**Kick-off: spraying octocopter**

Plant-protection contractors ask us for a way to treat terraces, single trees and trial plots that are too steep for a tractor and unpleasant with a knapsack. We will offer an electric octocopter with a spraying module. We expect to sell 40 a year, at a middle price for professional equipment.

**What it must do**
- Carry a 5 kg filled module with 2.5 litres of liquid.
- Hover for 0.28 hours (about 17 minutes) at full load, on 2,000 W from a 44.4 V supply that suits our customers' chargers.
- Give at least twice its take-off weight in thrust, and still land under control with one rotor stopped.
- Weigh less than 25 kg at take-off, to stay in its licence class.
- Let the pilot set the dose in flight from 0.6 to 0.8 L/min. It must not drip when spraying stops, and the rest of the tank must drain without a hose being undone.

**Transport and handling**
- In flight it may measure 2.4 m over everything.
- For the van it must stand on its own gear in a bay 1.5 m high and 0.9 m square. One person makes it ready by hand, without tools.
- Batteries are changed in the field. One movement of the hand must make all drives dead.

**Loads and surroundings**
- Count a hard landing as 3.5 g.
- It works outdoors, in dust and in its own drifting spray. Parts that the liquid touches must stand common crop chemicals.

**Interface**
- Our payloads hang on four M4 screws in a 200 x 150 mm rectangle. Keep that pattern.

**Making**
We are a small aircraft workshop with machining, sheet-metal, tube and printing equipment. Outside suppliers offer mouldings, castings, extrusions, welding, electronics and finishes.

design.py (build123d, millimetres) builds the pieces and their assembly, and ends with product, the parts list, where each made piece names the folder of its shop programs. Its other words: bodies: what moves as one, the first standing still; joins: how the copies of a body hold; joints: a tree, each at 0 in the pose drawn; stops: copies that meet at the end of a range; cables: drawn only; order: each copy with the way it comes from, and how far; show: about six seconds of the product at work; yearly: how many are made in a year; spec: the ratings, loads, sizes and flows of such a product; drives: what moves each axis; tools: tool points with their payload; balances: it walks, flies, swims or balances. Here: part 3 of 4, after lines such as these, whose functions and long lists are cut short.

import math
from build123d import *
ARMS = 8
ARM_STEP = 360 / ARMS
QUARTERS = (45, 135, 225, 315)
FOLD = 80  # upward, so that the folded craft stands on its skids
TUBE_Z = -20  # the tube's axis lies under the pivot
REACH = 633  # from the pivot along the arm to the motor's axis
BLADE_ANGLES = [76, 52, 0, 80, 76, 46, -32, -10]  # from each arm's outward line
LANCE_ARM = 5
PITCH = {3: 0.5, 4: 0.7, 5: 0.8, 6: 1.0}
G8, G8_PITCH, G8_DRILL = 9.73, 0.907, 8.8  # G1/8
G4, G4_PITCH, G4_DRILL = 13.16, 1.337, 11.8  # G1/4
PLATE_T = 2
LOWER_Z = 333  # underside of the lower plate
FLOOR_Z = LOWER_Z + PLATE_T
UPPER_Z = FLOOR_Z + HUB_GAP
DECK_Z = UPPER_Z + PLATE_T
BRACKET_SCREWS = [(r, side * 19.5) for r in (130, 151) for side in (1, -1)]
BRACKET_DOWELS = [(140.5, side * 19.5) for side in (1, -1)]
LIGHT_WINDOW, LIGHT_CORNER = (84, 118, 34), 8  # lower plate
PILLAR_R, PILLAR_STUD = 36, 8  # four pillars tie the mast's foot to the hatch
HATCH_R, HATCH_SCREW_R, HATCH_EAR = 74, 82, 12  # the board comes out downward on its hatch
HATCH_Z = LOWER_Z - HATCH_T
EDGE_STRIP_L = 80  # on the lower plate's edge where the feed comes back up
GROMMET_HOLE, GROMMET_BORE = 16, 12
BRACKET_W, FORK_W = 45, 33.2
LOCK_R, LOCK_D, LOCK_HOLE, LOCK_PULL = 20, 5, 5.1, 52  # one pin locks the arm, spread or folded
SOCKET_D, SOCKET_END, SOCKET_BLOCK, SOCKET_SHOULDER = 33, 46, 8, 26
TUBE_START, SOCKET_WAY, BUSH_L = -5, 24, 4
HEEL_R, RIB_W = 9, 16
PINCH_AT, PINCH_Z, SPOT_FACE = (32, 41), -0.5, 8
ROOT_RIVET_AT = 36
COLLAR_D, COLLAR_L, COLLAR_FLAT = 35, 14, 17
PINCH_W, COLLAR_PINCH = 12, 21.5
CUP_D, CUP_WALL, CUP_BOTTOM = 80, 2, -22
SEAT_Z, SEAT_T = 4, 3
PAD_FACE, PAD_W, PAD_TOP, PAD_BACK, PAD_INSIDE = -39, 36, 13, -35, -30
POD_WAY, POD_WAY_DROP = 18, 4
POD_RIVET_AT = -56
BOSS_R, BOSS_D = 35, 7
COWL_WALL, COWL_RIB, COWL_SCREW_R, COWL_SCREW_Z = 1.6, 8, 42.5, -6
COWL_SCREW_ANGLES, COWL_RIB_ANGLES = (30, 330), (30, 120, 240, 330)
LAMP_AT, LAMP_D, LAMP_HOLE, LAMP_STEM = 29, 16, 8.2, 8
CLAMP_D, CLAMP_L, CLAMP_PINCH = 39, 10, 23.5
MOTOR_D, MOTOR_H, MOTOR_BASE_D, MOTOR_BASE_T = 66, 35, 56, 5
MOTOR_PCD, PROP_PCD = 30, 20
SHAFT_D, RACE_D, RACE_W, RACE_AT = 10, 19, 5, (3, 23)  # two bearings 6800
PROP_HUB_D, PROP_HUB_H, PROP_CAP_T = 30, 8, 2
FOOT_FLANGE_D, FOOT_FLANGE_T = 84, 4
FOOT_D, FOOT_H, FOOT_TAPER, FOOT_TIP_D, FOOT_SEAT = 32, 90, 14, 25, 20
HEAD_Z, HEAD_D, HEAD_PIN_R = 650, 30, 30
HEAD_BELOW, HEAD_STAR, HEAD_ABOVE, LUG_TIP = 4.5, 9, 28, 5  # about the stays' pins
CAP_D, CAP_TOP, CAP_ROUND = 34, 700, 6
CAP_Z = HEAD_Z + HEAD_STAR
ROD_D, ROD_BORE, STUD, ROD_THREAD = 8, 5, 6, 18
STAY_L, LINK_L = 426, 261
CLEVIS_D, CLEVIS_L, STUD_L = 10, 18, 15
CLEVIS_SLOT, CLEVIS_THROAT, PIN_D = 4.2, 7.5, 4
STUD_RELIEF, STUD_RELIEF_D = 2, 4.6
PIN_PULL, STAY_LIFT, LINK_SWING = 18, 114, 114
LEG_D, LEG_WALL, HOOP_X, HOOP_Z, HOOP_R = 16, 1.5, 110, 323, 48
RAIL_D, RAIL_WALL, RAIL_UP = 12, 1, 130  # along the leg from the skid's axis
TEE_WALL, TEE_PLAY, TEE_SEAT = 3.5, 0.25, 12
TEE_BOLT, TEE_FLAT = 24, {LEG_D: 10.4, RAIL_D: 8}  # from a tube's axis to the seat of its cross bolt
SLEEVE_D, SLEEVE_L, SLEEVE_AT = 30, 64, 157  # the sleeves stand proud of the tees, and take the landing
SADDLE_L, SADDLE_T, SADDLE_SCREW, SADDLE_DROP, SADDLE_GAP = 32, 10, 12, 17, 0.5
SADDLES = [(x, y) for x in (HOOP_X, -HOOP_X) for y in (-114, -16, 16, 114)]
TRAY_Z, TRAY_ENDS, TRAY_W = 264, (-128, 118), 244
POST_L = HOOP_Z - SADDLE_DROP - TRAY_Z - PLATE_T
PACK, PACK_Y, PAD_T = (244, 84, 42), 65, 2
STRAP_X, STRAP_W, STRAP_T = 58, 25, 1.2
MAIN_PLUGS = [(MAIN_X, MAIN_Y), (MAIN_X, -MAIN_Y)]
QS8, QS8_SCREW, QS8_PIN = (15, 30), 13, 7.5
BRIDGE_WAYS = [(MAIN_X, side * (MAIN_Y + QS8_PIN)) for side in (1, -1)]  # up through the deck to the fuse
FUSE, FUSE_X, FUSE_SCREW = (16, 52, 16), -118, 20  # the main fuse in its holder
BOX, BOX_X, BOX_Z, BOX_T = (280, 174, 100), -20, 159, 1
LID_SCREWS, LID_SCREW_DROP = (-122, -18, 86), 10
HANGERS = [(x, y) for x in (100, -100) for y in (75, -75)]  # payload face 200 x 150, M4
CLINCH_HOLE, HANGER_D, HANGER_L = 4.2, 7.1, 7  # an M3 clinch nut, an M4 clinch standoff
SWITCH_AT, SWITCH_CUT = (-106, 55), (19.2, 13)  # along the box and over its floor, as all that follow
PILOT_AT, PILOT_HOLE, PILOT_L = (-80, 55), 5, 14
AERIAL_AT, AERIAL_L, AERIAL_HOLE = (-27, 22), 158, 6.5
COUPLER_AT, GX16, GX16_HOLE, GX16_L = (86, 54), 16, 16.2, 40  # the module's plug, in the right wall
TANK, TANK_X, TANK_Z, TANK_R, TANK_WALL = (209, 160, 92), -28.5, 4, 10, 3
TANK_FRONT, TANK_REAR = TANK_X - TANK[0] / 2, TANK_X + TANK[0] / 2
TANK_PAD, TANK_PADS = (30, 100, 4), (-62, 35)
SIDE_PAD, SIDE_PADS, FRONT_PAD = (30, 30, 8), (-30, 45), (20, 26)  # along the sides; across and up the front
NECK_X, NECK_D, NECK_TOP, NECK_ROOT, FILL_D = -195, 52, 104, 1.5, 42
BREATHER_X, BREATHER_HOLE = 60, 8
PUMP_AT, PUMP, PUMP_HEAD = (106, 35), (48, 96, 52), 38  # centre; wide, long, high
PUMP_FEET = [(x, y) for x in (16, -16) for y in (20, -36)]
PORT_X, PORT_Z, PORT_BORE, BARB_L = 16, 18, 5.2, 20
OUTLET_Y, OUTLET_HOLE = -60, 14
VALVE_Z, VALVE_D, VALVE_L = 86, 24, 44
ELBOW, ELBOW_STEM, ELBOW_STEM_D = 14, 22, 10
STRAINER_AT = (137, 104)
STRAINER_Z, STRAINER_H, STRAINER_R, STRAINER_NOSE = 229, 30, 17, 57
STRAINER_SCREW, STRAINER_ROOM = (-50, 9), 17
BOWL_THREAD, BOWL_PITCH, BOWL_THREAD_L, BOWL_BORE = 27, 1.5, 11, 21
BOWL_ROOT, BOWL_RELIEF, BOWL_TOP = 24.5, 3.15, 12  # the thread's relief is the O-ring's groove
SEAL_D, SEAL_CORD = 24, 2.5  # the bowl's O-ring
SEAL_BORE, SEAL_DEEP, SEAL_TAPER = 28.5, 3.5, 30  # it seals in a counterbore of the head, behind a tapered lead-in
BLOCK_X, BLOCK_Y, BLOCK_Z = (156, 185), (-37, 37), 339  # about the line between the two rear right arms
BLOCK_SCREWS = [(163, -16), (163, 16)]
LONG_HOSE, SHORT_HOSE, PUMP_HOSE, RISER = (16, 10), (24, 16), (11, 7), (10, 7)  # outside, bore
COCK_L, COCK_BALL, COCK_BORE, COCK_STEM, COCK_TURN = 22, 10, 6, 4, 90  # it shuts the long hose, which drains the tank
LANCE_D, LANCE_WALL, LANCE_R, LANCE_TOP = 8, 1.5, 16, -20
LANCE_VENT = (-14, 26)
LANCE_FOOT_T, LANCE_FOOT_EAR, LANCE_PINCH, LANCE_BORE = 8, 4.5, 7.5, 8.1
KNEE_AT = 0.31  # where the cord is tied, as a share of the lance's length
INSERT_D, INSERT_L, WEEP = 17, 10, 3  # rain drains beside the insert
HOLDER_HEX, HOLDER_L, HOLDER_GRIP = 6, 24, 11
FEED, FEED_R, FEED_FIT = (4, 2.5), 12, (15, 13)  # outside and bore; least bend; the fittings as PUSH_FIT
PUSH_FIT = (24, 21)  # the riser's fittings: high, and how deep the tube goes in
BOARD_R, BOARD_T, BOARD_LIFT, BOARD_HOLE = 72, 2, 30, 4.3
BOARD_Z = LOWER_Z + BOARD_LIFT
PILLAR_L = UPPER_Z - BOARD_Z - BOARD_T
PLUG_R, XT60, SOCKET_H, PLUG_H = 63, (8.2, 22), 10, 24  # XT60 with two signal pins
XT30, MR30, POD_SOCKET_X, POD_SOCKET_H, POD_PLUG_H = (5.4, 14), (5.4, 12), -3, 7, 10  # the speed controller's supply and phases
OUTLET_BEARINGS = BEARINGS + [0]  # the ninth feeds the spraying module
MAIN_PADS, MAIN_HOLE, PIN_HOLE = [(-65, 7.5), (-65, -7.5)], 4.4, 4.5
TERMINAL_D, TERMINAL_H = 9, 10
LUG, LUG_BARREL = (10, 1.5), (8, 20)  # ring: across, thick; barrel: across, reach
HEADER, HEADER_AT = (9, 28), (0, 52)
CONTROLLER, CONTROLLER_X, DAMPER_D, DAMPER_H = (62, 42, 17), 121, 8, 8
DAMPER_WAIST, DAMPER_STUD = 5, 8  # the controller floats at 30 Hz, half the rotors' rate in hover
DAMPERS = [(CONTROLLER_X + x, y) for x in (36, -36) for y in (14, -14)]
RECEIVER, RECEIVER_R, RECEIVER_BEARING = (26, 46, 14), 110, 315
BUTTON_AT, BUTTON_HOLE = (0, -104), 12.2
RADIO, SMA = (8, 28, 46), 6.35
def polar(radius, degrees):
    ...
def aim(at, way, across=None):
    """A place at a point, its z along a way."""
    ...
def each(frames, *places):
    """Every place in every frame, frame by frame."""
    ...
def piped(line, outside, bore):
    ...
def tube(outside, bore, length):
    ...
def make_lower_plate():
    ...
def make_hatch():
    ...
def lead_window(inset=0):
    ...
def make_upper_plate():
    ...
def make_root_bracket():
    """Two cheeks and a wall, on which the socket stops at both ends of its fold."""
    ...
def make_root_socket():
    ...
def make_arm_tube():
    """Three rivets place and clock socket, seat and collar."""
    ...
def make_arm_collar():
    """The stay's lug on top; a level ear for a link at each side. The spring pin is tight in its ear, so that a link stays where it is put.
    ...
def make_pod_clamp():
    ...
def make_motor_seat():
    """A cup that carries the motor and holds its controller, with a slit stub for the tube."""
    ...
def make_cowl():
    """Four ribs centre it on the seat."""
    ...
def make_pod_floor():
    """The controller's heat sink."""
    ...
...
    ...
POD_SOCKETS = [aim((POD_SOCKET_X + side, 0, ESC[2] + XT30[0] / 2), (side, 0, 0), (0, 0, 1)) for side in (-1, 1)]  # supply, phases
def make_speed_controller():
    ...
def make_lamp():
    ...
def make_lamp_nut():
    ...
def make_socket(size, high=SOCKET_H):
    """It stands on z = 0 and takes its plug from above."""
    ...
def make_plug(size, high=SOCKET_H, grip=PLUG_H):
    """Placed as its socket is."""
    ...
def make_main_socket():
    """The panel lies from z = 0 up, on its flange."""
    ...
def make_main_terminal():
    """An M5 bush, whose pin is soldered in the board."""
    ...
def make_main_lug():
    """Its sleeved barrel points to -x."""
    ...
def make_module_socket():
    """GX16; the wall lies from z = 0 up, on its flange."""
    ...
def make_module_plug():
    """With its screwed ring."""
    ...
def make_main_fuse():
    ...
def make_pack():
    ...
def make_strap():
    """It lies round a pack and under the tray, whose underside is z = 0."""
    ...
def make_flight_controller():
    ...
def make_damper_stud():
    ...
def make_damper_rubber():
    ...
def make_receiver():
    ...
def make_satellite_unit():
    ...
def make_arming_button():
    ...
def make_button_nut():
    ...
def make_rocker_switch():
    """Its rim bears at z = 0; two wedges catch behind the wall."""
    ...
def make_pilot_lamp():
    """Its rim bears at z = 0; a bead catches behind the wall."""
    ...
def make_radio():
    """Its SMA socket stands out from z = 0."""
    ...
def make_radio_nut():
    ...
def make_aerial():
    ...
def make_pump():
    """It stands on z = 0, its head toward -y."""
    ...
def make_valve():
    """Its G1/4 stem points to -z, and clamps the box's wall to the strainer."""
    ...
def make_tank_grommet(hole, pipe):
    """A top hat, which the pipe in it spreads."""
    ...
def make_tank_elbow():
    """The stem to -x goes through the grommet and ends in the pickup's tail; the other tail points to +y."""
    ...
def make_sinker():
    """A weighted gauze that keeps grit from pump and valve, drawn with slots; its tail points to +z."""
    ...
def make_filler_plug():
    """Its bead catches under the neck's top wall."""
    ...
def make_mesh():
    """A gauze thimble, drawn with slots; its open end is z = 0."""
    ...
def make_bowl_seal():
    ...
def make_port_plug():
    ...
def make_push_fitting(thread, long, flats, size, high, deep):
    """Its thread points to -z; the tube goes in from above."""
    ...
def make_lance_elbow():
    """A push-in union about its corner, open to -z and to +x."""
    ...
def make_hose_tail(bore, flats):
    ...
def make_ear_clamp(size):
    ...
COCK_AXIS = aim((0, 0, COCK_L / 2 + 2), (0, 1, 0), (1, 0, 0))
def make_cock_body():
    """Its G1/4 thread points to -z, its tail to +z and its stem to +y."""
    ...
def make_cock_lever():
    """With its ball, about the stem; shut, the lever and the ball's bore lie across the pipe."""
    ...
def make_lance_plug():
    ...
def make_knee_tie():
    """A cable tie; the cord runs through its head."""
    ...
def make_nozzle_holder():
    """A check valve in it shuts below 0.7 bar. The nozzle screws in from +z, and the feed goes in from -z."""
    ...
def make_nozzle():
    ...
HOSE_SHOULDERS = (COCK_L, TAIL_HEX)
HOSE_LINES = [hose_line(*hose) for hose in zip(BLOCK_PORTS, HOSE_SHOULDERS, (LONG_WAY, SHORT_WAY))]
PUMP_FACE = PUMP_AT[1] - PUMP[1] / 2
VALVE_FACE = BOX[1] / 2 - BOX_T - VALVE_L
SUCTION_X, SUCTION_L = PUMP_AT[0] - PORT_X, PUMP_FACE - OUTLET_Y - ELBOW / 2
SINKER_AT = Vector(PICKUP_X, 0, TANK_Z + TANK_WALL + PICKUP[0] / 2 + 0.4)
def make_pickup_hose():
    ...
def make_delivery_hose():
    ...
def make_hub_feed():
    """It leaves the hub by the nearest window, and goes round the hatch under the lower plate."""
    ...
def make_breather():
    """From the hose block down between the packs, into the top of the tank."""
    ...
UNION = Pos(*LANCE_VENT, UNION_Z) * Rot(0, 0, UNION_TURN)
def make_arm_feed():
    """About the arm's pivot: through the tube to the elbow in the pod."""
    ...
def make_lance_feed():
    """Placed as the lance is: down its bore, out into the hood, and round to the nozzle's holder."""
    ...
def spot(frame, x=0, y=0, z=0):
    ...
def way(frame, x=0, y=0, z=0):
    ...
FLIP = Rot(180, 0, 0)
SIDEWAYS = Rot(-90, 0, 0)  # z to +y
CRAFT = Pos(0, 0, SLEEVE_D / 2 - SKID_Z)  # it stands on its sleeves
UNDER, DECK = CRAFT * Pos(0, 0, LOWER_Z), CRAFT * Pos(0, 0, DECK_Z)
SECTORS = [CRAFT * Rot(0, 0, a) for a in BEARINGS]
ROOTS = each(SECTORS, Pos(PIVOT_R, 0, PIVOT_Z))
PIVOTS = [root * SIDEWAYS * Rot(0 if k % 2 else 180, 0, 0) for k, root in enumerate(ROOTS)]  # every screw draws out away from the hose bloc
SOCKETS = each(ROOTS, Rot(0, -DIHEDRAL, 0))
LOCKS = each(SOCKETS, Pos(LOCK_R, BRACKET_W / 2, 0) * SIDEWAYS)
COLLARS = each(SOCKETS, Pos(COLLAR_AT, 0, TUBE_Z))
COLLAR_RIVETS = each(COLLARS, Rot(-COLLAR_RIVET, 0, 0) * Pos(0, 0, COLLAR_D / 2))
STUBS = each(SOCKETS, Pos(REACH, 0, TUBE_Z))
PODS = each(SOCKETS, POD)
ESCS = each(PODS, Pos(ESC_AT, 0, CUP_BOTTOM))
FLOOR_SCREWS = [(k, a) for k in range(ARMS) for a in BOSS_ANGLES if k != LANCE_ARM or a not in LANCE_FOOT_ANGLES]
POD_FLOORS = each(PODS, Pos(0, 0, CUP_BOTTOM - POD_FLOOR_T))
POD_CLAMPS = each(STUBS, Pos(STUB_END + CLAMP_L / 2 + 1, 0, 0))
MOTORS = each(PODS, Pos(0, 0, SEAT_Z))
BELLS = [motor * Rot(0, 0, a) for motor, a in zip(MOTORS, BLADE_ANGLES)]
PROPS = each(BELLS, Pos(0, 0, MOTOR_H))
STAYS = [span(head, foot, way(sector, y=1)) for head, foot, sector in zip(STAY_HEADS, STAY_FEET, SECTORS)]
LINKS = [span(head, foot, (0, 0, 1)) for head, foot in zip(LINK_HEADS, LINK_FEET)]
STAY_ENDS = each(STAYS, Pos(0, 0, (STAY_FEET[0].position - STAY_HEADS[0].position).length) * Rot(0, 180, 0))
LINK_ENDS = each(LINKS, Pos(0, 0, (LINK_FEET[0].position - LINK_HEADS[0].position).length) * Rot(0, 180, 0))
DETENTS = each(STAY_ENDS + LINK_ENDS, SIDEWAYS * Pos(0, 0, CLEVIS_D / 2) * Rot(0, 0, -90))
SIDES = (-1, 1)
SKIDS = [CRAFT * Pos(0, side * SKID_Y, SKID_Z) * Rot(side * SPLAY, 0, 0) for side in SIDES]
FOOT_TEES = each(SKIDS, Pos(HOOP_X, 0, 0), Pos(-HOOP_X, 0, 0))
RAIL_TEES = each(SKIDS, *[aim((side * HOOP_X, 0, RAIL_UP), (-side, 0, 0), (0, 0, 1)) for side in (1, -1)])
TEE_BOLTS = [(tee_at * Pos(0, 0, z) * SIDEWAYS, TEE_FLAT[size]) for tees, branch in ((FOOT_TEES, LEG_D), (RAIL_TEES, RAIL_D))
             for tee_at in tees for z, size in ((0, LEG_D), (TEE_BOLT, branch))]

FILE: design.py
CLAMPS = [CRAFT * Pos(x, y, HOOP_Z) for x, y in SADDLES]
TRAY = CRAFT * Pos(0, 0, TRAY_Z)
BAYS = [TRAY * Pos(0, side * PACK_Y, 0) * Rot(0, 0, 90 - side * 90) for side in SIDES]
MAIN_SOCKETS = [UNDER * Pos(x, y, PLATE_T) * FLIP for x, y in MAIN_PLUGS]
BOARD = CRAFT * Pos(0, 0, BOARD_Z)
OUTLETS = [BOARD * Rot(0, 0, a) * Pos(PLUG_R, 0, BOARD_T) for a in OUTLET_BEARINGS]
TERMINALS = [BOARD * Pos(x, y, BOARD_T) for x, y in MAIN_PADS]
CONTROL_SOCKET = BOARD * Pos(*HEADER_AT, BOARD_T) * Rot(0, 0, 90)

MODULE = CRAFT * Pos(BOX_X, 0, BOX_Z)
LID = MODULE * Pos(0, 0, BOX[2])
LID_FIXINGS = [LID * aim((x, side * BOX[1] / 2, -LID_SCREW_DROP), (0, side, 0)) for side in SIDES for x in LID_SCREWS]
TAIL_WALL = MODULE * aim((BOX[0] / 2 - BOX_T, *AERIAL_AT), (1, 0, 0), (0, 0, 1))
SWITCH = MODULE * aim((SWITCH_AT[0], -BOX[1] / 2, SWITCH_AT[1]), (0, -1, 0), (1, 0, 0))
PILOT = MODULE * aim((PILOT_AT[0], -BOX[1] / 2, PILOT_AT[1]), (0, -1, 0))
COUPLER = MODULE * aim((COUPLER_AT[0], BOX[1] / 2 - BOX_T, COUPLER_AT[1]), (0, 1, 0), (0, 0, 1))
BOX_PADS = [MODULE * aim((x, side * (BOX[1] / 2 - BOX_T), SWITCH_AT[1]), (0, -side, 0), (1, 0, 0)) for side in SIDES for x in SIDE_PADS]
BOX_PADS += [MODULE * aim((BOX_T - BOX[0] / 2, side * FRONT_PAD[0], FRONT_PAD[1]), (1, 0, 0), (0, 1, 0)) for side in SIDES]
PUMP_PAD = MODULE * aim((PUMP_AT[0] - PUMP[0] / 2, PUMP_FACE + PUMP_HEAD / 2, PUMP[2] / 2 + 4), (-1, 0, 0), (0, 1, 0))
VALVE = MODULE * aim((VALVE_X, BOX[1] / 2 - BOX_T, VALVE_Z), (0, -1, 0), (0, 0, 1))
STRAINER = CRAFT * Pos(*STRAINER_AT, STRAINER_Z)
BLOCK = CRAFT * Rot(0, 0, ARM_STEP)
COCK = BLOCK * BLOCK_PORTS[0]
HOSE_CLAMPS = [BLOCK * port * Pos(0, 0, shoulder + 7) * Rot(0, 0, -90) for port, shoulder in zip(BLOCK_PORTS, HOSE_SHOULDERS)]
RISER_Z = STRAINER_Z + STRAINER_H + PUSH_FIT[0] - PUSH_FIT[1]
RISER_L = BLOCK_Z - PUSH_FIT[0] + PUSH_FIT[1] - RISER_Z
PUMP_CLAMPS = [MODULE * aim(at, (0, 1, 0), (0, 0, 1 if at[2] == PORT_Z else -1)) for at in (
    (SUCTION_X, PUMP_FACE - SUCTION_L + 6, PORT_Z), (SUCTION_X, PUMP_FACE - 7, PORT_Z), (VALVE_X, PUMP_FACE - 7, PORT_Z), (VALVE_X, VALVE_FACE - 7, VALVE_Z))]
LANCE = PODS[LANCE_ARM] * Pos(*LANCE_VENT, LANCE_TOP)
LANCE_FOOT = POD_FLOORS[LANCE_ARM] * Pos(0, 0, -LANCE_FOOT_T)
KNEE = LANCE * aim(lance_line() @ KNEE_AT, lance_line() % KNEE_AT, (0, -1, 0))
SPRAY = LANCE * SPRAY_SEAT
NOZZLE = SPRAY * NOZZLE_SEAT
RECEIVER_AT = DECK * Rot(0, 0, RECEIVER_BEARING) * Pos(RECEIVER_R, 0, 0)


def four(radius, z, angles=QUARTERS):
    return [Pos(*polar(radius, a), z) for a in angles]


def copies(piece, places):
    return [place * piece for place in places]


if __name__ == "__main__":
    assembly = Compound(children=[
        UNDER * make_lower_plate(),  # Lower plate-1
        CRAFT * Pos(0, 0, UPPER_Z) * make_upper_plate(),  # Upper plate-1
        *copies(make_edging(lead_window), each(SECTORS, Pos(0, 0, UPPER_Z))),  # Window edging
        CRAFT * Rot(0, 0, QUARTERS[0]) * Pos(0, 0, LOWER_Z) * make_edging(feed_window),  # Feed edging-1
        CRAFT * Rot(0, 0, -90) * Pos(LIGHT_WINDOW[0], 0, LOWER_Z) * make_edge_strip(),  # Edge strip-1
        CRAFT * Pos(0, 0, HATCH_Z) * make_hatch(),  # Hatch-1
        *copies(make_clinch_nut(), each(SECTORS, Pos(HATCH_SCREW_R, 0, FLOOR_Z))),  # Hatch nut
        *copies(make_button_screw(3, 8), each(SECTORS, Pos(HATCH_SCREW_R, 0, HATCH_Z) * FLIP)),  # Hatch screw
        *copies(make_root_bracket(), ROOTS),  # Root bracket
        *copies(make_dowel(), each(SECTORS, *[Pos(r, y, LOWER_Z) for r, y in BRACKET_DOWELS])),  # Bracket dowel
        *copies(make_button_screw(3, 8), each(SECTORS, *[Pos(r, y, LOWER_Z) * FLIP for r, y in BRACKET_SCREWS])),  # Lower screw
        *copies(make_button_screw(3, 8), each(SECTORS, *[Pos(r, y, DECK_Z) for r, y in BRACKET_SCREWS])),  # Upper screw
        *copies(make_pivot_screw(), each(PIVOTS, Pos(0, 0, BRACKET_W / 2))),  # Pivot screw
        *copies(make_lock_nut(4), each(PIVOTS, FLIP * Pos(0, 0, BRACKET_W / 2))),  # Pivot nut
        *copies(make_detent_pin(LOCK_D, BRACKET_W), LOCKS),  # Lock pin
        *copies(make_detent_catch(LOCK_D, BRACKET_W), LOCKS),  # Lock catch
        *copies(make_root_socket(), SOCKETS),  # Root socket
        *copies(make_cap_screw(4, 16), each(SOCKETS, *[Pos(x, RIB_W / 2, PINCH_Z) * SIDEWAYS for x in PINCH_AT])),  # Socket screw
        *copies(make_arm_tube(), each(SOCKETS, Pos(TUBE_START, 0, TUBE_Z))),  # Arm tube
        *copies(make_rivet(SOCKET_D), each(SOCKETS, Pos(ROOT_RIVET_AT, 0, TUBE_Z - SOCKET_D / 2) * FLIP, Pos(REACH + POD_RIVET_AT, 0, TUBE_Z + SOCKET_D / 2))),  # Rivet
        *copies(make_bush(SOCKET_WAY), each(SOCKETS, Pos(TUBE_START - BUSH_L, 0, TUBE_Z) * Rot(0, 90, 0))),  # Socket bush
        *copies(make_bush(POD_WAY), each(STUBS, Pos(PAD_FACE, 0, -POD_WAY_DROP) * Rot(0, 90, 0))),  # Seat bush
        *copies(make_arm_collar(), COLLARS),  # Arm collar
        *copies(make_rivet(COLLAR_D), COLLAR_RIVETS),  # Collar rivet
        *copies(make_cap_screw(3, 12), each(COLLARS, Pos(0, PINCH_W / 2, -COLLAR_PINCH) * SIDEWAYS)),  # Collar screw
        *copies(make_pod_clamp(), POD_CLAMPS),  # Pod clamp
        *copies(make_cap_screw(3, 12), each(POD_CLAMPS, Pos(0, PINCH_W / 2, -CLAMP_PINCH) * SIDEWAYS)),  # Clamp screw
        *copies(make_motor_seat(), PODS),  # Motor seat
        *copies(make_cowl(), PODS),  # Cowl
        *copies(make_button_screw(3, 8), each(PODS, *[Rot(0, 0, a) * Pos(COWL_SCREW_R, 0, COWL_SCREW_Z) * Rot(0, 90, 0) for a in COWL_SCREW_ANGLES])),  # Cowl screw
        *copies(make_pod_floor(), POD_FLOORS),  # Pod floor
        *copies(make_button_screw(3, 8), [POD_FLOORS[k] * Pos(*polar(BOSS_R, a), 0) * FLIP for k, a in FLOOR_SCREWS]),  # Floor screw
        *copies(make_speed_controller(), ESCS),  # Speed controller
        *copies(make_plug(XT30, POD_SOCKET_H, POD_PLUG_H), each(ESCS, POD_SOCKETS[0])),  # Supply plug
        *copies(make_plug(MR30, POD_SOCKET_H, POD_PLUG_H), each(ESCS, POD_SOCKETS[1])),  # Phase plug
        *copies(make_lamp(), each(POD_FLOORS, Pos(LAMP_AT, 0, 0) * FLIP)),  # Lamp
        *copies(make_lamp_nut(), each(PODS, Pos(LAMP_AT, 0, CUP_BOTTOM) * Rot(0, 0, 30))),  # Lamp nut
        *copies(make_motor_base(), MOTORS),  # Motor base
        *copies(make_motor_stator(), MOTORS),  # Motor stator
        *copies(make_motor_bearing(), each(MOTORS, *[Pos(0, 0, z) for z in RACE_AT])),  # Motor bearing
        *copies(make_motor_bell(), BELLS),  # Motor bell
        *copies(make_cap_screw(4, 8), each(each(MOTORS, *four(MOTOR_PCD / 2, -SEAT_T)), FLIP)),  # Motor screw
        *copies(make_propeller(1), PROPS[1::2]),  # Anticlockwise propeller
        *copies(make_propeller(-1), PROPS[0::2]),  # Clockwise propeller
        *copies(make_propeller_cap(), each(PROPS, Pos(0, 0, PROP_HUB_H))),  # Propeller cap
        *copies(make_button_screw(3, 16), each(PROPS, *four(PROP_PCD / 2, PROP_HUB_H + PROP_CAP_T))),  # Propeller screw

        DECK * make_mast_foot(),  # Mast foot-1
        CRAFT * Pos(0, 0, MAST_Z) * make_mast(),  # Mast-1
        CRAFT * Pos(0, 0, HEAD_Z) * make_mast_head(),  # Mast head-1
        CRAFT * Pos(0, 0, CAP_Z) * make_mast_cap(),  # Mast cap-1
        CRAFT * Pos(0, 0, HEAD_Z + HEAD_ABOVE) * make_satellite_unit(),  # Satellite unit-1
        *copies(make_cap_screw(4, 40), [CRAFT * Pos(0, d / 2, MAST_Z + z) * SIDEWAYS for z, d in zip(MAST_BOLTS, (FOOT_D, CAP_D))]),  # Mast bolt
        *copies(make_lock_nut(4), [CRAFT * Pos(0, -d / 2, MAST_Z + z) * SIDEWAYS * FLIP for z, d in zip(MAST_BOLTS, (FOOT_D, CAP_D))]),  # Mast nut
        *copies(make_cap_screw(4, 16), each([DECK], *four(PILLAR_R, FOOT_FLANGE_T))),  # Foot screw
        *copies(make_stay(), each(STAYS, Pos(0, 0, CLEVIS_L))),  # Stay
        *copies(make_link(), each(LINKS, Pos(0, 0, CLEVIS_L))),  # Link
        *copies(make_clevis(), STAYS + LINKS + STAY_ENDS + LINK_ENDS),  # Clevis
        *copies(make_thin_nut(STUD), each(STAYS, Pos(0, 0, CLEVIS_L + STAY_L)) + each(LINKS, Pos(0, 0, CLEVIS_L + LINK_L))),  # Rod nut
        *copies(make_spring_pin(), each(STAYS + LINKS, SIDEWAYS)),  # Spring pin
        *copies(make_detent_pin(PIN_D, CLEVIS_D), DETENTS),  # Detent pin
        *copies(make_detent_catch(PIN_D, CLEVIS_D), DETENTS),  # Detent catch

        *copies(make_hoop(), [CRAFT * Pos(x, 0, 0) for x in (HOOP_X, -HOOP_X)]),  # Hoop
        *copies(make_skid(), SKIDS),  # Skid
        *copies(make_foot_tee(), FOOT_TEES),  # Foot tee
        *copies(make_rail_tee(), RAIL_TEES),  # Rail tee
        *copies(make_side_rail(), each(RAIL_TEES[0::2], Pos(0, 0, TEE_SEAT))),  # Side rail
        *copies(make_cap_screw(3, 30), [at * Pos(0, 0, half) for at, half in TEE_BOLTS if half == TEE_FLAT[LEG_D]]),  # Tee bolt
        *copies(make_cap_screw(3, 25), [at * Pos(0, 0, half) for at, half in TEE_BOLTS if half == TEE_FLAT[RAIL_D]]),  # Rail bolt
        *copies(make_lock_nut(3), [at * FLIP * Pos(0, 0, half) for at, half in TEE_BOLTS]),  # Tee nut
        *copies(make_skid_sleeve(), each(SKIDS, *[Pos(x - SLEEVE_L / 2, 0, 0) * Rot(0, 90, 0) for x in (SLEEVE_AT, -SLEEVE_AT)])),  # Skid sleeve
        *copies(make_skid_plug(), each(SKIDS, *SKID_ENDS)),  # Skid plug
        *copies(make_saddle(), CLAMPS),  # Saddle
        *copies(make_saddle_cap(), each(CLAMPS, FLIP)),  # Saddle cap
        *copies(make_cap_screw(3, 20), each(CLAMPS, *[Pos(side * SADDLE_SCREW, 0, FLOOR_Z - HOOP_Z) for side in SIDES])),  # Saddle screw
        *copies(make_standoff(POST_L), [TRAY * Pos(x, y, PLATE_T + POST_L) * FLIP for x, y in SADDLES]),  # Tray post
        *copies(make_button_screw(4, 10), [TRAY * Pos(x, y, 0) * FLIP for x, y in SADDLES]),  # Post screw
        TRAY * make_battery_tray(),  # Battery tray-1
        *copies(make_battery_pad(), each(BAYS, Pos(0, 0, PLATE_T))),  # Battery pad

        *copies(make_pack(), each(BAYS, Pos(0, 0, PLATE_T + PAD_T))),  # Battery
        *copies(make_strap(), each(BAYS, Pos(STRAP_X, 0, 0), Pos(-STRAP_X, 0, 0))),  # Battery strap

        BOARD * make_power_board(),  # Power board-1
        *copies(hexagon(7, BOARD_LIFT, 4), each([BOARD], *four(PILLAR_R, -BOARD_LIFT))),  # Board spacer
        *copies(make_standoff(PILLAR_L), each([BOARD], *four(PILLAR_R, BOARD_T))),  # Pillar
        *copies(make_button_screw(4, 10), each(each([CRAFT], *four(PILLAR_R, HATCH_Z)), FLIP)),  # Pillar screw
        *copies(make_main_terminal(), TERMINALS),  # Main terminal
        *copies(make_main_lug(), each(TERMINALS, Pos(0, 0, TERMINAL_H))),  # Main lug
        *copies(make_cap_screw(5, 8), each(TERMINALS, Pos(0, 0, TERMINAL_H + LUG[1]))),  # Terminal screw
        *copies(make_socket(XT60), OUTLETS),  # Outlet
        *copies(make_plug(XT60), OUTLETS),  # Outlet plug
        CONTROL_SOCKET * make_socket(HEADER),  # Control socket-1
        CONTROL_SOCKET * make_plug(HEADER),  # Control plug-1
        *copies(make_main_socket(), MAIN_SOCKETS),  # Main socket
        *copies(make_plug(QS8), MAIN_SOCKETS),  # Main plug
        *copies(make_button_screw(3, 6), each(MAIN_SOCKETS, *[Pos(side * QS8_SCREW, 0, PLATE_T) for side in SIDES])),  # Main socket screw
        DECK * Pos(FUSE_X, 0, 0) * make_main_fuse(),  # Main fuse-1
        *copies(make_button_screw(3, 8), [DECK * Pos(FUSE_X, side * FUSE_SCREW, -PLATE_T) * FLIP for side in SIDES]),  # Fuse screw
        *copies(make_damper_rubber(), [DECK * Pos(x, y, 0) for x, y in DAMPERS]),  # Damper
        *copies(make_damper_stud(), each([DECK * Pos(x, y, 0) for x, y in DAMPERS], Pos(0, 0, 0), Pos(0, 0, DAMPER_H) * FLIP)),  # Damper stud
        *copies(make_lock_nut(3), each([DECK * Pos(x, y, 0) for x, y in DAMPERS], Pos(0, 0, -PLATE_T) * FLIP, Pos(0, 0, DAMPER_H + 2))),  # Damper nut
        *copies(make_grommet(GROMMET_HOLE, GROMMET_BORE, PLATE_T), [DECK * Pos(x, y, 0) for x, y in BRIDGE_WAYS]),  # Plate grommet
        DECK * Pos(CONTROLLER_X, 0, DAMPER_H) * make_flight_controller(),  # Flight controller-1
        RECEIVER_AT * make_receiver(),  # Receiver-1
        DECK * Pos(*BUTTON_AT, 0) * make_arming_button(),  # Arming button-1
        DECK * Pos(*BUTTON_AT, -PLATE_T) * FLIP * make_button_nut(),  # Button nut-1

        MODULE * make_box(),  # Box-1
        LID * make_box_lid(),  # Box lid-1
        *copies(tube(HANGER_D, 4, HANGER_L), [LID * Pos(x, y, 0) for x, y in HANGERS]),  # Hanger
        *copies(make_button_screw(4, 8), [LID * Pos(x, y, -BOX_T) * FLIP for x, y in HANGERS]),  # Hanger screw
        *copies(make_clinch_nut(), each(LID_FIXINGS, Pos(0, 0, -2 * BOX_T) * FLIP)),  # Lid nut
        *copies(make_button_screw(3, 5), LID_FIXINGS),  # Lid screw
        COUPLER * make_module_socket(),  # Module socket-1
        COUPLER * Pos(0, 0, BOX_T) * hexagon(18, 2, GX16),  # Module nut-1
        COUPLER * make_module_plug(),  # Module plug-1
        SWITCH * make_rocker_switch(),  # Pump switch-1
        PILOT * make_pilot_lamp(),  # Pilot lamp-1
        TAIL_WALL * make_radio(),  # Telemetry radio-1
        TAIL_WALL * Pos(0, 0, BOX_T) * make_radio_nut(),  # Radio nut-1
        TAIL_WALL * Pos(0, 0, BOX_T + 3) * make_aerial(),  # Aerial-1
        MODULE * make_tank(),  # Tank-1
        *copies(make_tank_pad(), [MODULE * Pos(x, 0, z) for z in (BOX_T, BOX[2] - BOX_T - TANK_PAD[2]) for x in TANK_PADS]),  # Tank pad
        *copies(make_side_pad(), [*BOX_PADS, PUMP_PAD]),  # Side pad
        MODULE * Pos(NECK_X, 0, NECK_TOP) * make_filler_plug(),  # Filler plug-1
        MODULE * Pos(BREATHER_X, 0, TANK_Z + TANK[2]) * make_tank_grommet(BREATHER_HOLE, FEED[0]),  # Breather grommet-1
        CRAFT * make_breather(),  # Breather-1
        MODULE * aim((TANK_REAR, OUTLET_Y, PORT_Z), (1, 0, 0)) * make_tank_grommet(OUTLET_HOLE, ELBOW_STEM_D),  # Tank grommet-1
        MODULE * Pos(SUCTION_X, OUTLET_Y, PORT_Z) * make_tank_elbow(),  # Tank elbow-1
        MODULE * make_pickup_hose(),  # Pickup hose-1
        MODULE * aim(SINKER_AT, (1, 0, 0)) * make_sinker(),  # Sinker-1
        MODULE * Pos(*PUMP_AT, BOX_T) * make_pump(),  # Pump-1
        *copies(make_button_screw(3, 8), [MODULE * Pos(PUMP_AT[0] + x, PUMP_AT[1] + y, 0) * FLIP for x, y in PUMP_FEET]),  # Pump screw
        MODULE * Pos(SUCTION_X, PUMP_FACE - SUCTION_L, PORT_Z) * SIDEWAYS * tube(*PUMP_HOSE, SUCTION_L),  # Suction hose-1
        MODULE * make_delivery_hose(),  # Delivery hose-1
        *copies(make_ear_clamp(PUMP_HOSE[0]), PUMP_CLAMPS),  # Pump hose clamp
        VALVE * make_valve(),  # Valve-1
        STRAINER * make_strainer_head(),  # Strainer head-1
        STRAINER * make_strainer_bowl(),  # Strainer bowl-1
        STRAINER * Pos(0, 0, BOWL_RELIEF / 2) * make_bowl_seal(),  # Bowl seal-1
        STRAINER * Pos(0, 0, STRAINER_ROOM + 4) * make_mesh(),  # Strainer mesh-1
        STRAINER * Pos(STRAINER_SCREW[0], -STRAINER_R - BOX_T, STRAINER_SCREW[1]) * SIDEWAYS * FLIP * make_button_screw(3, 8),  # Strainer screw-1
        *copies(make_port_plug(), [STRAINER * aim((-STRAINER_NOSE, 0, STRAINER_INLET[1]), (-1, 0, 0)), BLOCK * GALLERY_PORT]),  # Port plug
        *copies(make_push_fitting(G4, 7, 17, RISER[0], *PUSH_FIT), [STRAINER * Pos(0, 0, STRAINER_H), BLOCK * RISER_PORT]),  # Riser fitting
        CRAFT * Pos(*STRAINER_AT, RISER_Z) * tube(*RISER, RISER_L),  # Riser-1
        BLOCK * make_hose_block(),  # Hose block-1
        *copies(make_button_screw(4, 10), [BLOCK * Pos(x, y, DECK_Z) for x, y in BLOCK_SCREWS]),  # Block screw
        COCK * make_cock_body(),  # Drain cock-1
        COCK * COCK_AXIS * make_cock_lever(),  # Drain lever-1
        BLOCK * BLOCK_PORTS[1] * make_hose_tail(SHORT_HOSE[1], 19),  # Short hose tail-1
        BLOCK * piped(HOSE_LINES[0], *LONG_HOSE),  # Long hose-1
        BLOCK * piped(HOSE_LINES[1], *SHORT_HOSE),  # Short hose-1
        HOSE_CLAMPS[0] * make_ear_clamp(LONG_HOSE[0]),  # Long hose clamp-1
        HOSE_CLAMPS[1] * make_ear_clamp(SHORT_HOSE[0]),  # Short hose clamp-1
        *copies(make_push_fitting(5, 4, 10, FEED[0], *FEED_FIT), each([BLOCK], *BACK_PORTS)),  # Feed fitting
        CRAFT * make_hub_feed(),  # Hub feed-1
        SOCKETS[LANCE_ARM] * make_arm_feed(),  # Arm feed-1
        PODS[LANCE_ARM] * UNION * make_lance_elbow(),  # Lance elbow-1
        LANCE * make_lance_feed(),  # Lance feed-1
        LANCE * make_lance(),  # Lance-1
        LANCE_FOOT * make_lance_foot(),  # Lance foot-1
        LANCE_FOOT * Pos(*LANCE_PINCH_AT) * SIDEWAYS * Pos(0, 0, PINCH_W / 2) * make_cap_screw(3, 12),  # Lance pinch screw-1
        *copies(make_button_screw(3, 16), [LANCE_FOOT * Pos(x, y, 0) * FLIP for x, y in LANCE_SCREWS]),  # Lance screw
        KNEE * make_knee_tie(),  # Knee tie-1
        LANCE * LANCE_END * make_lance_plug(),  # Lance plug-1
        SPRAY * make_spray_head(),  # Spray head-1
        NOZZLE * FLIP * tube(INSERT_D, G4, INSERT_L),  # Nozzle insert-1
        NOZZLE * make_nozzle_holder(),  # Nozzle holder-1
        NOZZLE * Pos(0, 0, HOLDER_HEX) * make_nozzle(),  # Spray nozzle-1
    ])


# ---------------------------------------------------------------- the product

def named(piece, *numbers):
    return [f"{piece}-{n}" for n in numbers]


def every(piece, count):
    return named(piece, *range(1, count + 1))


def one(piece, k):
    return f"{piece}-{k + 1}"


def own(piece, k, count=1):
    """The copies that belong to the k-th arm, side or group."""
    return named(piece, *range(k * count + 1, (k + 1) * count + 1))


def made(name, material, finish, **more):
    return {name: {"folder": name.lower().replace(" ", "_"), "material": material, "finish": finish, **more}}


def bought(name, sold_as, material, finish, grams, *threads, **more):
    return {name: {"bought": sold_as, "material": material, "finish": finish, "grams": grams, **({"threads": list(threads)} if threads else {}), **more}}


def thread(male, size, pitch, start, end, x=0, y=0):
    return {"male": male, "d": size, "pitch": pitch, "from": [x, y, start], "to": [x, y, end]}


def ring_of_threads(size, radius, start, end):
    return [thread(False, size, PITCH[size], start, end, *[round(v, 3) for v in polar(radius, a)]) for a in QUARTERS]


HARD, SOFT, SHEET, ACETAL = "aluminium 7075-T6", "aluminium 6061-T6", "aluminium 5052-H32", "acetal (POM)"
BLACK, GREY, WHITE, RED, CREAM = "#1c1c1e anodised aluminium", "#38393c anodised aluminium", "#f1f0ea paint", "#e8402f plastic", "#f3e9cc rubber"
STEEL, NYLON, CARBON, DARK_STEEL = "stainless steel 304", "PA6", "#38393c plastic", "#2c2c2e stainless steel"
MOTOR = "brushless outrunner motor 6015, 160 rpm per volt, 50 V 1000 W, two bearings 6800"
DAMPER = "waisted silicone gel mount 8 x 8 M3, 0.6 N/mm, two studs 8 mm"
DETENT = "detent pin 4 x 10 with knob, lanyard and leaf catch, stainless, 7 kN double shear"
LOCK = "detent pin 5 x 45 with knob, lanyard and leaf catch, stainless, 12 kN double shear"
DRAIN = "mini ball valve G1/4 to a 10 mm hose tail, with lever, 10 bar"
THIN_TUBE = "polyurethane tube 4 x 2.5, 10 bar"
BUTTON = "panel push button 12 mm, momentary, 2 A"
RADIO_SET = "telemetry radio 915 MHz, 5 V 0.5 W, SMA bulkhead socket"
STANDARD = {
    "ISO7380 M3x5": ["Lid screw"], "ISO7380 M3x6": ["Main socket screw"],
    "ISO7380 M3x8": ["Lower screw", "Upper screw", "Hatch screw", "Floor screw", "Cowl screw", "Fuse screw", "Pump screw", "Strainer screw"],
    "ISO7380 M3x16": ["Propeller screw", "Lance screw"], "ISO7380 M4x8": ["Hanger screw"], "ISO7380 M4x10": ["Block screw", "Post screw", "Pillar screw"],
    "ISO4762 M3x12": ["Collar screw", "Clamp screw", "Lance pinch screw"], "ISO4762 M3x20": ["Saddle screw"], "ISO4762 M3x25": ["Rail bolt"], "ISO4762 M3x30": ["Tee bolt"],
    "ISO4762 M4x8": ["Motor screw"], "ISO4762 M4x16": ["Socket screw", "Foot screw"], "ISO4762 M4x40": ["Mast bolt"], "ISO4762 M5x8": ["Terminal screw"],
    "ISO10511 M3": ["Tee nut", "Damper nut"], "ISO10511 M4": ["Pivot nut", "Mast nut"], "ISO4035 M6": ["Rod nut"], "ISO2338 3x8": ["Bracket dowel"],
    "CLINCH M3": ["Lid nut", "Hatch nut"], "STANDOFF M4x7": ["Hanger"]}


def standoff(name, length, grams):
    return bought(name, f"male-female hexagon standoff M4 x {length} + {PILLAR_STUD}, 7 across flats, aluminium", "aluminium", BLACK, grams,
                  thread(True, 4, PITCH[4], 0, -PILLAR_STUD), thread(False, 4, PITCH[4], length, length - STANDOFF_THREAD))


PIECES = {
    **made("Lower plate", SOFT, BLACK), **made("Upper plate", SOFT, BLACK), **made("Hatch", SOFT, BLACK),
    **made("Root bracket", HARD, BLACK), **made("Root socket", HARD, BLACK),
    **made("Arm tube", SOFT, GREY), **made("Arm collar", HARD, BLACK), **made("Pod clamp", HARD, BLACK), **made("Motor seat", SOFT, GREY),
    **made("Cowl", "ASA", CARBON), **made("Pod floor", SOFT, GREY), **made("Propeller cap", SOFT, BLACK),
    **made("Mast foot", SOFT, GREY), **made("Mast", SOFT, GREY), **made("Mast head", HARD, BLACK), **made("Mast cap", ACETAL, "black plastic"),
    **made("Stay", HARD, BLACK, threads=[thread(False, STUD, 1, 0, ROD_THREAD), thread(False, STUD, 1, STAY_L, STAY_L - ROD_THREAD)]),
    **made("Link", HARD, BLACK, threads=[thread(False, STUD, 1, 0, ROD_THREAD), thread(False, STUD, 1, LINK_L, LINK_L - ROD_THREAD)]),
    **made("Clevis", HARD, BLACK, threads=[thread(True, STUD, 1, CLEVIS_L + STUD_RELIEF, CLEVIS_L + STUD_L)]),
    **made("Hoop", SOFT, WHITE), **made("Skid", SOFT, WHITE), **made("Side rail", SOFT, WHITE),
    **made("Foot tee", "ASA", "white plastic"), **made("Rail tee", "ASA", "white plastic"),
    **made("Saddle", SOFT, BLACK), **made("Saddle cap", HARD, BLACK), **made("Lance foot", SOFT, BLACK),
    **made("Battery tray", SHEET, "anodised aluminium"), **made("Battery pad", "foam", "black rubber"), **made("Tank pad", "foam", "black rubber"),
    **made("Side pad", "foam", "black rubber"),
    **made("Box", SHEET, WHITE), **made("Box lid", SHEET, WHITE), **made("Tank", "HDPE", "white plastic"),
    **made("Strainer head", SOFT, BLACK, threads=[thread(False, BOWL_THREAD, BOWL_PITCH, SEAL_DEEP, BOWL_THREAD_L + 3)]),
    **made("Strainer bowl", ACETAL, RED, threads=[thread(True, BOWL_THREAD, BOWL_PITCH, BOWL_RELIEF, BOWL_THREAD_L)]),
    **made("Hose block", SOFT, BLACK), **made("Lance", SOFT, WHITE), **made("Power board", "FR4", "green plastic"),
    **made("Spray head", "resin", RED),
    **{name: {"bought": sold_as, "finish": DARK_STEEL if name not in ("Lid screw", "Pump screw", "Tee bolt", "Rail bolt", "Tee nut") else "stainless steel"}
       for sold_as, names in STANDARD.items() for name in names},
    **bought("Pivot screw", "shoulder screw 5 x 45, M4, stainless A2-70", STEEL, DARK_STEEL, 9.3, thread(True, 4, PITCH[4], -BRACKET_W, -BRACKET_W - 7)),
    **bought("Rivet", "blind rivet 3 x 6, dome, aluminium, grip 1.5 to 3.5", "aluminium", BLACK, 0.3, set=True),
    **bought("Collar rivet", "blind rivet 3 x 8, dome, aluminium, grip 3.5 to 5", "aluminium", BLACK, 0.3, set=True),
    **bought("Spring pin", "slotted spring pin ISO 8752 4 x 10, heavy duty, stainless", "stainless spring steel 301", DARK_STEEL, 0.6, flexible=True),
    **bought("Detent pin", DETENT, STEEL, DARK_STEEL, 3.8), **bought("Detent catch", DETENT, "stainless spring steel 301", "stainless steel", 0.02, flexible=True),
    **bought("Lock pin", LOCK, STEEL, DARK_STEEL, 10), **bought("Lock catch", LOCK, "stainless spring steel 301", "stainless steel", 0.02, flexible=True),
    **standoff("Pillar", PILLAR_L, 2.2), **standoff("Tray post", POST_L, 4.5),
    **bought("Board spacer", "hexagon standoff M4 x 30, female-female, 7 across flats, aluminium", "aluminium", BLACK, 2.4, thread(False, 4, PITCH[4], 0, BOARD_LIFT)),
    **bought("Skid plug", "tube end plug for tube dia. 16 x 1-2", "TPE", "white plastic", 1.2),
    **bought("Skid sleeve", "soft EPDM sponge sleeve 30 x 64 for tube 16", "rubber EPDM", "black rubber", 16),
    **bought("Motor base", MOTOR, "aluminium", BLACK, 37, *ring_of_threads(4, MOTOR_PCD / 2, 0, MOTOR_BASE_T)),
    **bought("Motor stator", MOTOR, "copper", "copper", 195),
    **bought("Motor bearing", MOTOR, "bearing steel 100Cr6", "steel", 5),
    **bought("Motor bell", MOTOR, "steel", "#2c2c2e paint", 108, *ring_of_threads(3, PROP_PCD / 2, MOTOR_H, BELL_ROOM)),
    **bought("Anticlockwise propeller", "carbon propeller 22 x 7.2, anticlockwise, 10 mm bore", "carbon fibre", CARBON, 55),
    **bought("Clockwise propeller", "carbon propeller 22 x 7.2, clockwise, 10 mm bore", "carbon fibre", CARBON, 55),
    **bought("Speed controller", "brushless speed controller 60 V 40 A, sensorless, potted, with XT30 and MR30 sockets", "aluminium", BLACK, 42),
    **bought("Supply plug", "XT30 cable plug with two signal pins, 30 A", NYLON, "#e8a020 plastic", 1.5),
    **bought("Phase plug", "MR30 three-pin cable plug, 30 A", NYLON, "#e8a020 plastic", 1.5),
    **bought("Lamp", "LED position lamp 12 V 0.3 W, M8 x 0.75", "PC", "#c8602a plastic", 3, thread(True, 8, 0.75, 0, -LAMP_STEM)),
    **bought("Lamp nut", "panel nut M8 x 0.75", "brass", "nickel", 0.6, thread(False, 8, 0.75, 0, 2)),
    **bought("Battery", "lithium polymer pack 22.2 V 16 Ah 15C, with protection board and thermistor", "lithium polymer", "#1b3170 plastic", 1950),
    **bought("Battery strap", "hook-and-loop webbing strap 25 x 330 with buckle", "webbing", "black fabric", 9, flexible=True),
    **bought("Outlet", "XT60 board socket with two signal pins, 60 A", NYLON, "#e8a020 plastic", 4),
    **bought("Outlet plug", "XT60 cable plug with two signal pins and a grip, 60 A", NYLON, "#e8a020 plastic", 5),
    **bought("Control socket", "keyed box header 2 x 8, pitch 2.54", NYLON, "black plastic", 2),
    **bought("Control plug", "keyed cable plug 2 x 8 with a grip, pitch 2.54", NYLON, "white plastic", 4),
    **bought("Main socket", "QS8 panel socket with two M3 brass inserts, 150 A, 250 A for 10 s", NYLON, "#e8801c plastic", 16, *[thread(False, 3, PITCH[3], 0, -4, side * QS8_SCREW) for side in SIDES]),
    **bought("Main plug", "QS8-S anti-spark cable plug, 150 A, 250 A for 10 s", NYLON, "#e8801c plastic", 20),
    **bought("Main terminal", "board screw terminal M5, tinned brass, 160 A", "brass", "tin", 4.3, thread(False, 5, PITCH[5], TERMINAL_H, 1.5)),
    **bought("Main lug", "crimp ring terminal M5, 10 mm2, sleeved, 150 A", "copper", "tin", 3.5),
    **bought("Module socket", "GX16 panel socket, 8 pins, 125 V, 5 A", "zinc", "nickel", 12, thread(True, GX16, 1, 0, 11.5)),
    **bought("Module nut", "panel nut M16 x 1", "brass", "nickel", 1.4, thread(False, GX16, 1, 0, 2)),
    **bought("Module plug", "GX16 cable plug with screwed ring, 8 contacts, 125 V, 5 A", "zinc", "nickel", 24, thread(False, GX16, 1, 4.5, 11.5)),
    **bought("Main fuse", "bolt-down fuse 150 A 58 V DC, in a covered holder with two M3 brass inserts", "PA6-GF30", "black plastic", 28,
             *[thread(False, 3, PITCH[3], 0, 8, 0, side * FUSE_SCREW) for side in SIDES]),
    **bought("Flight controller", "flight controller 5 V 2.5 W, with gyroscopes, accelerometers, barometer and logger", "aluminium", BLACK, 65),
    **bought("Damper", DAMPER, "silicone", "black rubber", 0.2, flexible=True),
    **bought("Damper stud", DAMPER, "zinc steel", "zinc steel", 0.7, thread(True, 3, PITCH[3], 0, -DAMPER_STUD)),
    **bought("Receiver", "radio control receiver 2.4 GHz, 5 V 0.5 W", "ABS", "black plastic", 15),
    **bought("Satellite unit", "satellite receiver with compass, 5 V 0.3 W", "ABS", "black plastic", 14),
    **bought("Arming button", BUTTON, STEEL, "stainless steel", 6, thread(True, 12, 0.75, 0, -12)),
    **bought("Button nut", "panel nut M12 x 0.75", "brass", "nickel", 1.1, thread(False, 12, 0.75, 0, 3)),
    **bought("Pump switch", "rectangular rocker switch 21 x 15, cut-out 19.2 x 13, 1-pole, 6 A", NYLON, "black plastic", 3.7),
    **bought("Pilot lamp", "snap-in LED indicator 48 V 0.2 W, for a 5 mm hole", "PC", "black plastic", 1),
    **bought("Telemetry radio", RADIO_SET, "aluminium", BLACK, 18, thread(True, SMA, 0.706, 0, 9)),
    **bought("Radio nut", "SMA nut 1/4-36", "brass", "brass", 0.4, thread(False, SMA, 0.706, 0, 2)),
    **bought("Aerial", "whip aerial 915 MHz, SMA plug", "TPU", "black plastic", 14, thread(False, SMA, 0.706, 0, 5)),
    **bought("Plate grommet", "rubber grommet for a 16 mm hole, bore 12, 2 mm panel", "rubber EPDM", "black rubber", 1.4, flexible=True),
    **bought("Window edging", "rubber edging strip for a 2 mm panel, 107 long", "rubber EPDM", "black rubber", 0.7),
    **bought("Feed edging", "rubber edging strip for a 2 mm panel, 122 long", "rubber EPDM", "black rubber", 0.8),
    **bought("Edge strip", f"rubber edging strip for a 2 mm panel, {EDGE_STRIP_L} long", "rubber EPDM", "black rubber", 0.5),
    **bought("Socket bush", "rubber cable bush for a 24 mm hole", "rubber EPDM", "black rubber", 0.6),
    **bought("Seat bush", "rubber cable bush for an 18 mm hole", "rubber EPDM", "black rubber", 0.4),
    **bought("Tank grommet", "tank grommet for a 14 mm hole, 10 mm tail, 3 mm wall", "rubber FKM", "black rubber", 1.7, flexible=True),
    **bought("Filler plug", "filler plug for a 42 mm neck", "rubber FKM", "black rubber", 20),
    **bought("Breather grommet", "tank grommet for an 8 mm hole, 4 mm tube, 3 mm wall", "rubber FKM", "black rubber", 1, flexible=True),
    **bought("Tank elbow", "barbed tank elbow for 7 mm hose, with a 10 mm stem and an inner tail for 6 mm", NYLON, "black plastic", 4.7),
    **bought("Pickup hose", "soft hose 9 x 6, FKM", "rubber FKM", "black rubber", 11, flexible=True),
    **bought("Sinker", "weighted suction strainer 50 mesh for 6 mm hose, stainless", STEEL, "stainless steel", 12),
    **bought("Pump", "brushless diaphragm pump 48 V 40 W, 1.5 L/min, 8.5 bar, with bypass valve and isolated speed input", "PA6-GF30", "black plastic", 300,
             *[thread(False, 3, PITCH[3], 0, 8, x, y) for x, y in PUMP_FEET]),
    **bought("Valve", "coaxial solenoid valve 48 V 4 W, normally shut, G1/4, 10 bar", STEEL, "stainless steel", 95, thread(True, G4, G4_PITCH, 0, -9)),
    **bought("Suction hose", "braided hose 11 x 7, FKM, 10 bar", "rubber FKM", "black rubber", 3, flexible=True),
    **bought("Delivery hose", "braided hose 11 x 7, FKM, 10 bar", "rubber FKM", "black rubber", 15, flexible=True),
    **bought("Long hose", "braided silicone hose 16 x 10, 10 bar", "silicone", CREAM, 51, flexible=True),
    **bought("Short hose", "braided silicone hose 24 x 16, 10 bar", "silicone", CREAM, 86, flexible=True),
    **bought("Riser", "polyurethane tube 10 x 7, 10 bar", "TPU", "black plastic", 3.6),
    **bought("Pump hose clamp", "stepless ear clamp 11.9, stainless", STEEL, "stainless steel", 1.5, flexible=True),
    **bought("Long hose clamp", "stepless ear clamp 17, stainless", STEEL, "stainless steel", 2.6, flexible=True),
    **bought("Short hose clamp", "stepless ear clamp 25.6, stainless", STEEL, "stainless steel", 3.4, flexible=True),
    **bought("Drain cock", DRAIN, ACETAL, "#f3e9cc plastic", 7, thread(True, G4, G4_PITCH, 0, -8)), **bought("Drain lever", DRAIN, ACETAL, "#e8801c plastic", 1.5),
    **bought("Short hose tail", "hose barb fitting G1/4, hose 16 mm, nylon, with sealing ring", NYLON, "#f3e9cc plastic", 4, thread(True, G4, G4_PITCH, 0, -8)),
    **bought("Riser fitting", "push-in fitting G1/4, 10 mm tube, straight, 10 bar", ACETAL, "black plastic", 7, thread(True, G4, G4_PITCH, 0, -7)),
    **bought("Feed fitting", "push-in fitting M5, 4 mm tube, straight, 10 bar", STEEL, "stainless steel", 5, thread(True, 5, PITCH[5], 0, -4)),
    **bought("Lance elbow", "push-in union elbow, 4 mm tube, 10 bar", ACETAL, "black plastic", 3),
    **bought("Hub feed", THIN_TUBE, "TPU", "black plastic", 3.5, flexible=True), **bought("Arm feed", THIN_TUBE, "TPU", "black plastic", 5.7, flexible=True),
    **bought("Lance feed", THIN_TUBE, "TPU", "black plastic", 4.5, flexible=True), **bought("Breather", THIN_TUBE, "TPU", "black plastic", 2, flexible=True),
    **bought("Knee tie", "cable tie 4.8 x 100, black", NYLON, "black plastic", 0.5, flexible=True),
    **bought("Port plug", "socket plug G1/8, with thread sealant", STEEL, "stainless steel", 2.8, thread(True, G8, G8_PITCH, 0, -6)),
    **bought("Bowl seal", f"ORING {SEAL_D}x{SEAL_CORD}", "rubber FKM", "black rubber", 0.8),
    **bought("Strainer mesh", "thimble strainer 50 mesh, 12 x 52", STEEL, "stainless steel", 3, flexible=True),
    **bought("Lance plug", "end plug for a 5 mm bore", NYLON, "white plastic", 0.5),
    **bought("Nozzle insert", "bond-in threaded insert G1/4, 17 x 10, nylon", NYLON, RED, 1.1, thread(False, G4, G4_PITCH, 0, INSERT_L)),
    **bought("Nozzle holder", "anti-drip nozzle holder with a 0.7 bar check valve, G1/4 male, G1/8 female, 4 mm push-in, 10 bar", ACETAL, RED, 5,
             thread(True, G4, G4_PITCH, 0, 2 - INSERT_L), thread(False, G8, G8_PITCH, HOLDER_HEX, HOLDER_HEX - 9)),
    **bought("Spray nozzle", "hollow-cone nozzle 1 mm, G1/8, with sealing ring", ACETAL, RED, 1.4, thread(True, G8, G8_PITCH, 0, -8)),
}


def propeller_of(k):
    return one("Anticlockwise propeller" if k % 2 else "Clockwise propeller", k // 2)


def floor_screws(k):
    """At the lance, two longer screws hold its foot as well."""
    return [one("Floor screw", n) for n, (arm, _) in enumerate(FLOOR_SCREWS) if arm == k] + every("Lance screw", 2) * (k == LANCE_ARM)


def rod_of(n):
    """Rods 0 to 7 are the stays, 8 to 15 the links: tube, hinged clevis, free clevis, nut, hinge pin."""
    return [one("Stay" if n < ARMS else "Link", n % ARMS), one("Clevis", n), one("Clevis", n + 2 * ARMS), one("Rod nut", n), one("Spring pin", n)]


ON_ARM = {"Root socket": 1, "Socket screw": 2, "Arm tube": 1, "Rivet": 2, "Socket bush": 1, "Seat bush": 1, "Arm collar": 1, "Collar screw": 1, "Collar rivet": 1, "Pod clamp": 1, "Clamp screw": 1,
          "Motor seat": 1, "Cowl": 1, "Cowl screw": 2, "Pod floor": 1, "Speed controller": 1, "Supply plug": 1, "Phase plug": 1, "Lamp": 1, "Lamp nut": 1,
          "Motor base": 1, "Motor stator": 1, "Motor bearing": 2, "Motor screw": 4}
ON_LANCE = [f"{piece}-1" for piece in ("Arm feed", "Lance elbow", "Lance feed", "Lance", "Lance foot", "Lance pinch screw", "Knee tie", "Lance plug", "Spray head", "Nozzle insert",
                                       "Nozzle holder", "Spray nozzle")]
BODIES, JOINS, JOINTS, STOPS, DRIVES = {"frame": ["Lower plate-1"]}, [], [], [], []

for k in range(ARMS):
    n, across = k + 1, way(SECTORS[k], y=-1)
    arm, rotor, fold, lock = f"arm {n}", f"rotor {n}", f"fold {n}", f"lock pin {n}"
    tube_k, socket_k, collar_k = one("Arm tube", k), one("Root socket", k), one("Arm collar", k)
    BODIES[arm] = [copy for piece, count in ON_ARM.items() for copy in own(piece, k, count)] + floor_screws(k) + ON_LANCE * (k == LANCE_ARM)
    BODIES[lock] = [one("Lock pin", k), one("Lock catch", k)]
    BODIES[rotor] = [one("Motor bell", k), propeller_of(k), one("Propeller cap", k), *own("Propeller screw", k, 4)]
    JOINS += [[socket_k, tube_k, "clamp"], [collar_k, tube_k, "clamp"],
              [one("Pod clamp", k), one("Motor seat", k), "clamp"],  # the ring in turn shuts the seat's slit stub on the tube
              [one("Speed controller", k), one("Pod floor", k), "glue"],  # thermal adhesive
              *[[one(piece, k), one("Pod floor", k), "glue"] for piece in ("Lamp", "Lamp nut")],  # silicone against shaking, as thread locker would crack the lamp
              [one("Socket bush", k), socket_k, "press"], [one("Seat bush", k), one("Motor seat", k), "press"],
              *[[dowel, one("Root bracket", k), "press"] for dowel in own("Bracket dowel", k, 2)],
              *[[one(plug, k), one("Speed controller", k), "press"] for plug in ("Supply plug", "Phase plug")],  # held by their sprung contacts
              *[[rivet, tube_k, "stake"] for rivet in (*own("Rivet", k, 2), one("Collar rivet", k))]]  # blind rivets, pulled
    JOINTS += [
        {"name": lock, "type": "slide", "on": "frame", "moves": lock, "at": spot(LOCKS[k]), "axis": way(LOCKS[k], z=1), "range": [0, LOCK_PULL], "comes_out": True,
         "holds_by": [one("Lock catch", k), one("Root bracket", k)]},
        {"name": fold, "type": "hinge", "on": "frame", "moves": arm, "at": spot(ROOTS[k]), "axis": across, "range": [0, FOLD],
         "after": {**{f"{name} {m}": to for m in (n, n % ARMS + 1) for name, to in (("link pin", PIN_PULL), ("link", LINK_SWING))},
                   f"stay pin {n}": PIN_PULL, f"stay {n}": -STAY_LIFT, lock: LOCK_PULL, rotor: -BLADE_ANGLES[k]},
         "holds_by": [one("Lock pin", k), socket_k]},
        {"name": rotor, "type": "hinge", "on": arm, "moves": rotor, "at": spot(PROPS[k]), "axis": way(PROPS[k], z=1)}]
    STOPS += [{"joint": fold, "at": at, "between": [socket_k, one("Root bracket", k)]} for at in (0, FOLD)]
    DRIVES += [{"joint": rotor, "by": [one("Motor stator", k), one("Motor bell", k)], "rated": 0.9, "peak": 1.4, "speed": 5500 * 6, "brake": False}]
    for kind, r, on, start, end, swing, eye in (("stay", k, "frame", STAYS[k], STAY_ENDS[k], [-STAY_LIFT, 0], "Mast head-1"),
                                                ("link", k + ARMS, arm, LINKS[k], LINK_ENDS[k], [0, LINK_SWING], collar_k)):
        rod_n, pin_n = f"{kind} {n}", f"{kind} pin {n}"
        BODIES[rod_n], BODIES[pin_n] = rod_of(r), [one("Detent pin", r), one("Detent catch", r)]
        JOINS += [[one("Spring pin", r), one("Clevis", r), "press"]]
        JOINTS += [  # a rod's range starts at the eye that it is pinned to
            {"name": rod_n, "type": "hinge", "on": on, "moves": rod_n, "at": spot(start), "axis": way(start, y=1), "range": swing, "after": {pin_n: PIN_PULL},
             "holds_by": [one("Spring pin", r), eye]},
            {"name": pin_n, "type": "slide", "on": rod_n, "moves": pin_n, "at": spot(end), "axis": way(end, y=1), "range": [0, PIN_PULL], "comes_out": True,
             "holds_by": [one("Detent catch", r), one("Clevis", r + 2 * ARMS)]}]
        STOPS += [{"joint": rod_n, "at": sum(swing), "between": [one("Clevis", r), eye]}]

BODIES["drain lever"] = ["Drain lever-1"]
JOINTS += [{"name": "drain", "type": "hinge", "on": "frame", "moves": "drain lever", "at": spot(COCK * COCK_AXIS), "axis": way(COCK * COCK_AXIS, z=1), "range": [0, COCK_TURN],
            "holds_by": ["Drain lever-1", "Drain cock-1"]}]  # its seats squeeze the ball, and its stops lie inside

# Every screw in a tapped hole and each hinged clevis takes thread locker, and every pipe thread takes sealant; neither is listed
JOINS += [[one(piece, n), one("Skid", n // 2), "press"] for piece in ("Skid sleeve", "Skid plug") for n in range(4)]
JOINS += [[nut, sheet, "press"] for piece, count, sheet in (("Hanger", 4, "Battery tray-1"), ("Lid nut", 6, "Box lid-1"), ("Hatch nut", ARMS, "Lower plate-1"))
          for nut in every(piece, count)]  # clinched
JOINS += [[pad, "Battery tray-1", "glue"] for pad in every("Battery pad", 2)]
JOINS += [[one("Tank pad", n), "Box lid-1" if n // 2 else "Box-1", "glue"] for n in range(4)]
JOINS += [[pad, "Box-1", "glue"] for pad in every("Side pad", len(BOX_PADS))] + [[one("Side pad", len(BOX_PADS)), "Pump-1", "glue"]]
JOINS += [[strip, "Upper plate-1", "glue"] for strip in every("Window edging", ARMS)] + [[strip, "Lower plate-1", "glue"] for strip in ("Feed edging-1", "Edge strip-1")]

JOINS += [["Satellite unit-1", "Mast head-1", "glue"], ["Receiver-1", "Upper plate-1", "glue"]]  # on foam tape
JOINS += [[one("Battery strap", n), one("Battery", n // 2), "tie"] for n in range(4)]  # drawn tight and shut by hook and loop
JOINS += [[socket, "Power board-1", "solder"] for socket in every("Outlet", len(OUTLETS)) + every("Main terminal", 2) + ["Control socket-1"]]
JOINS += [[one(plug, n), one(socket, n), "press"] for plug, socket, count in (("Outlet plug", "Outlet", len(OUTLETS)), ("Main plug", "Main socket", 2), ("Control plug", "Control socket", 1))
          for n in range(count)]  # their sprung contacts hold them, and they pull out by hand
JOINS += [[f"{pipe}-1", end, "press"] for pipe, *ends in (  # gripped by collets that a finger lets go
    ("Riser", *every("Riser fitting", 2)), ("Hub feed", "Feed fitting-1"), ("Breather", "Feed fitting-2"), ("Arm feed", "Lance elbow-1"),
    ("Lance feed", "Lance elbow-1", "Nozzle holder-1")) for end in ends]
JOINS += [*[[grommet, "Upper plate-1", "press"] for grommet in every("Plate grommet", 2)], ["Breather grommet-1", "Tank-1", "press"],
          ["Filler plug-1", "Tank-1", "press"]]  # rubber that is pushed through and holds by its rim or bead
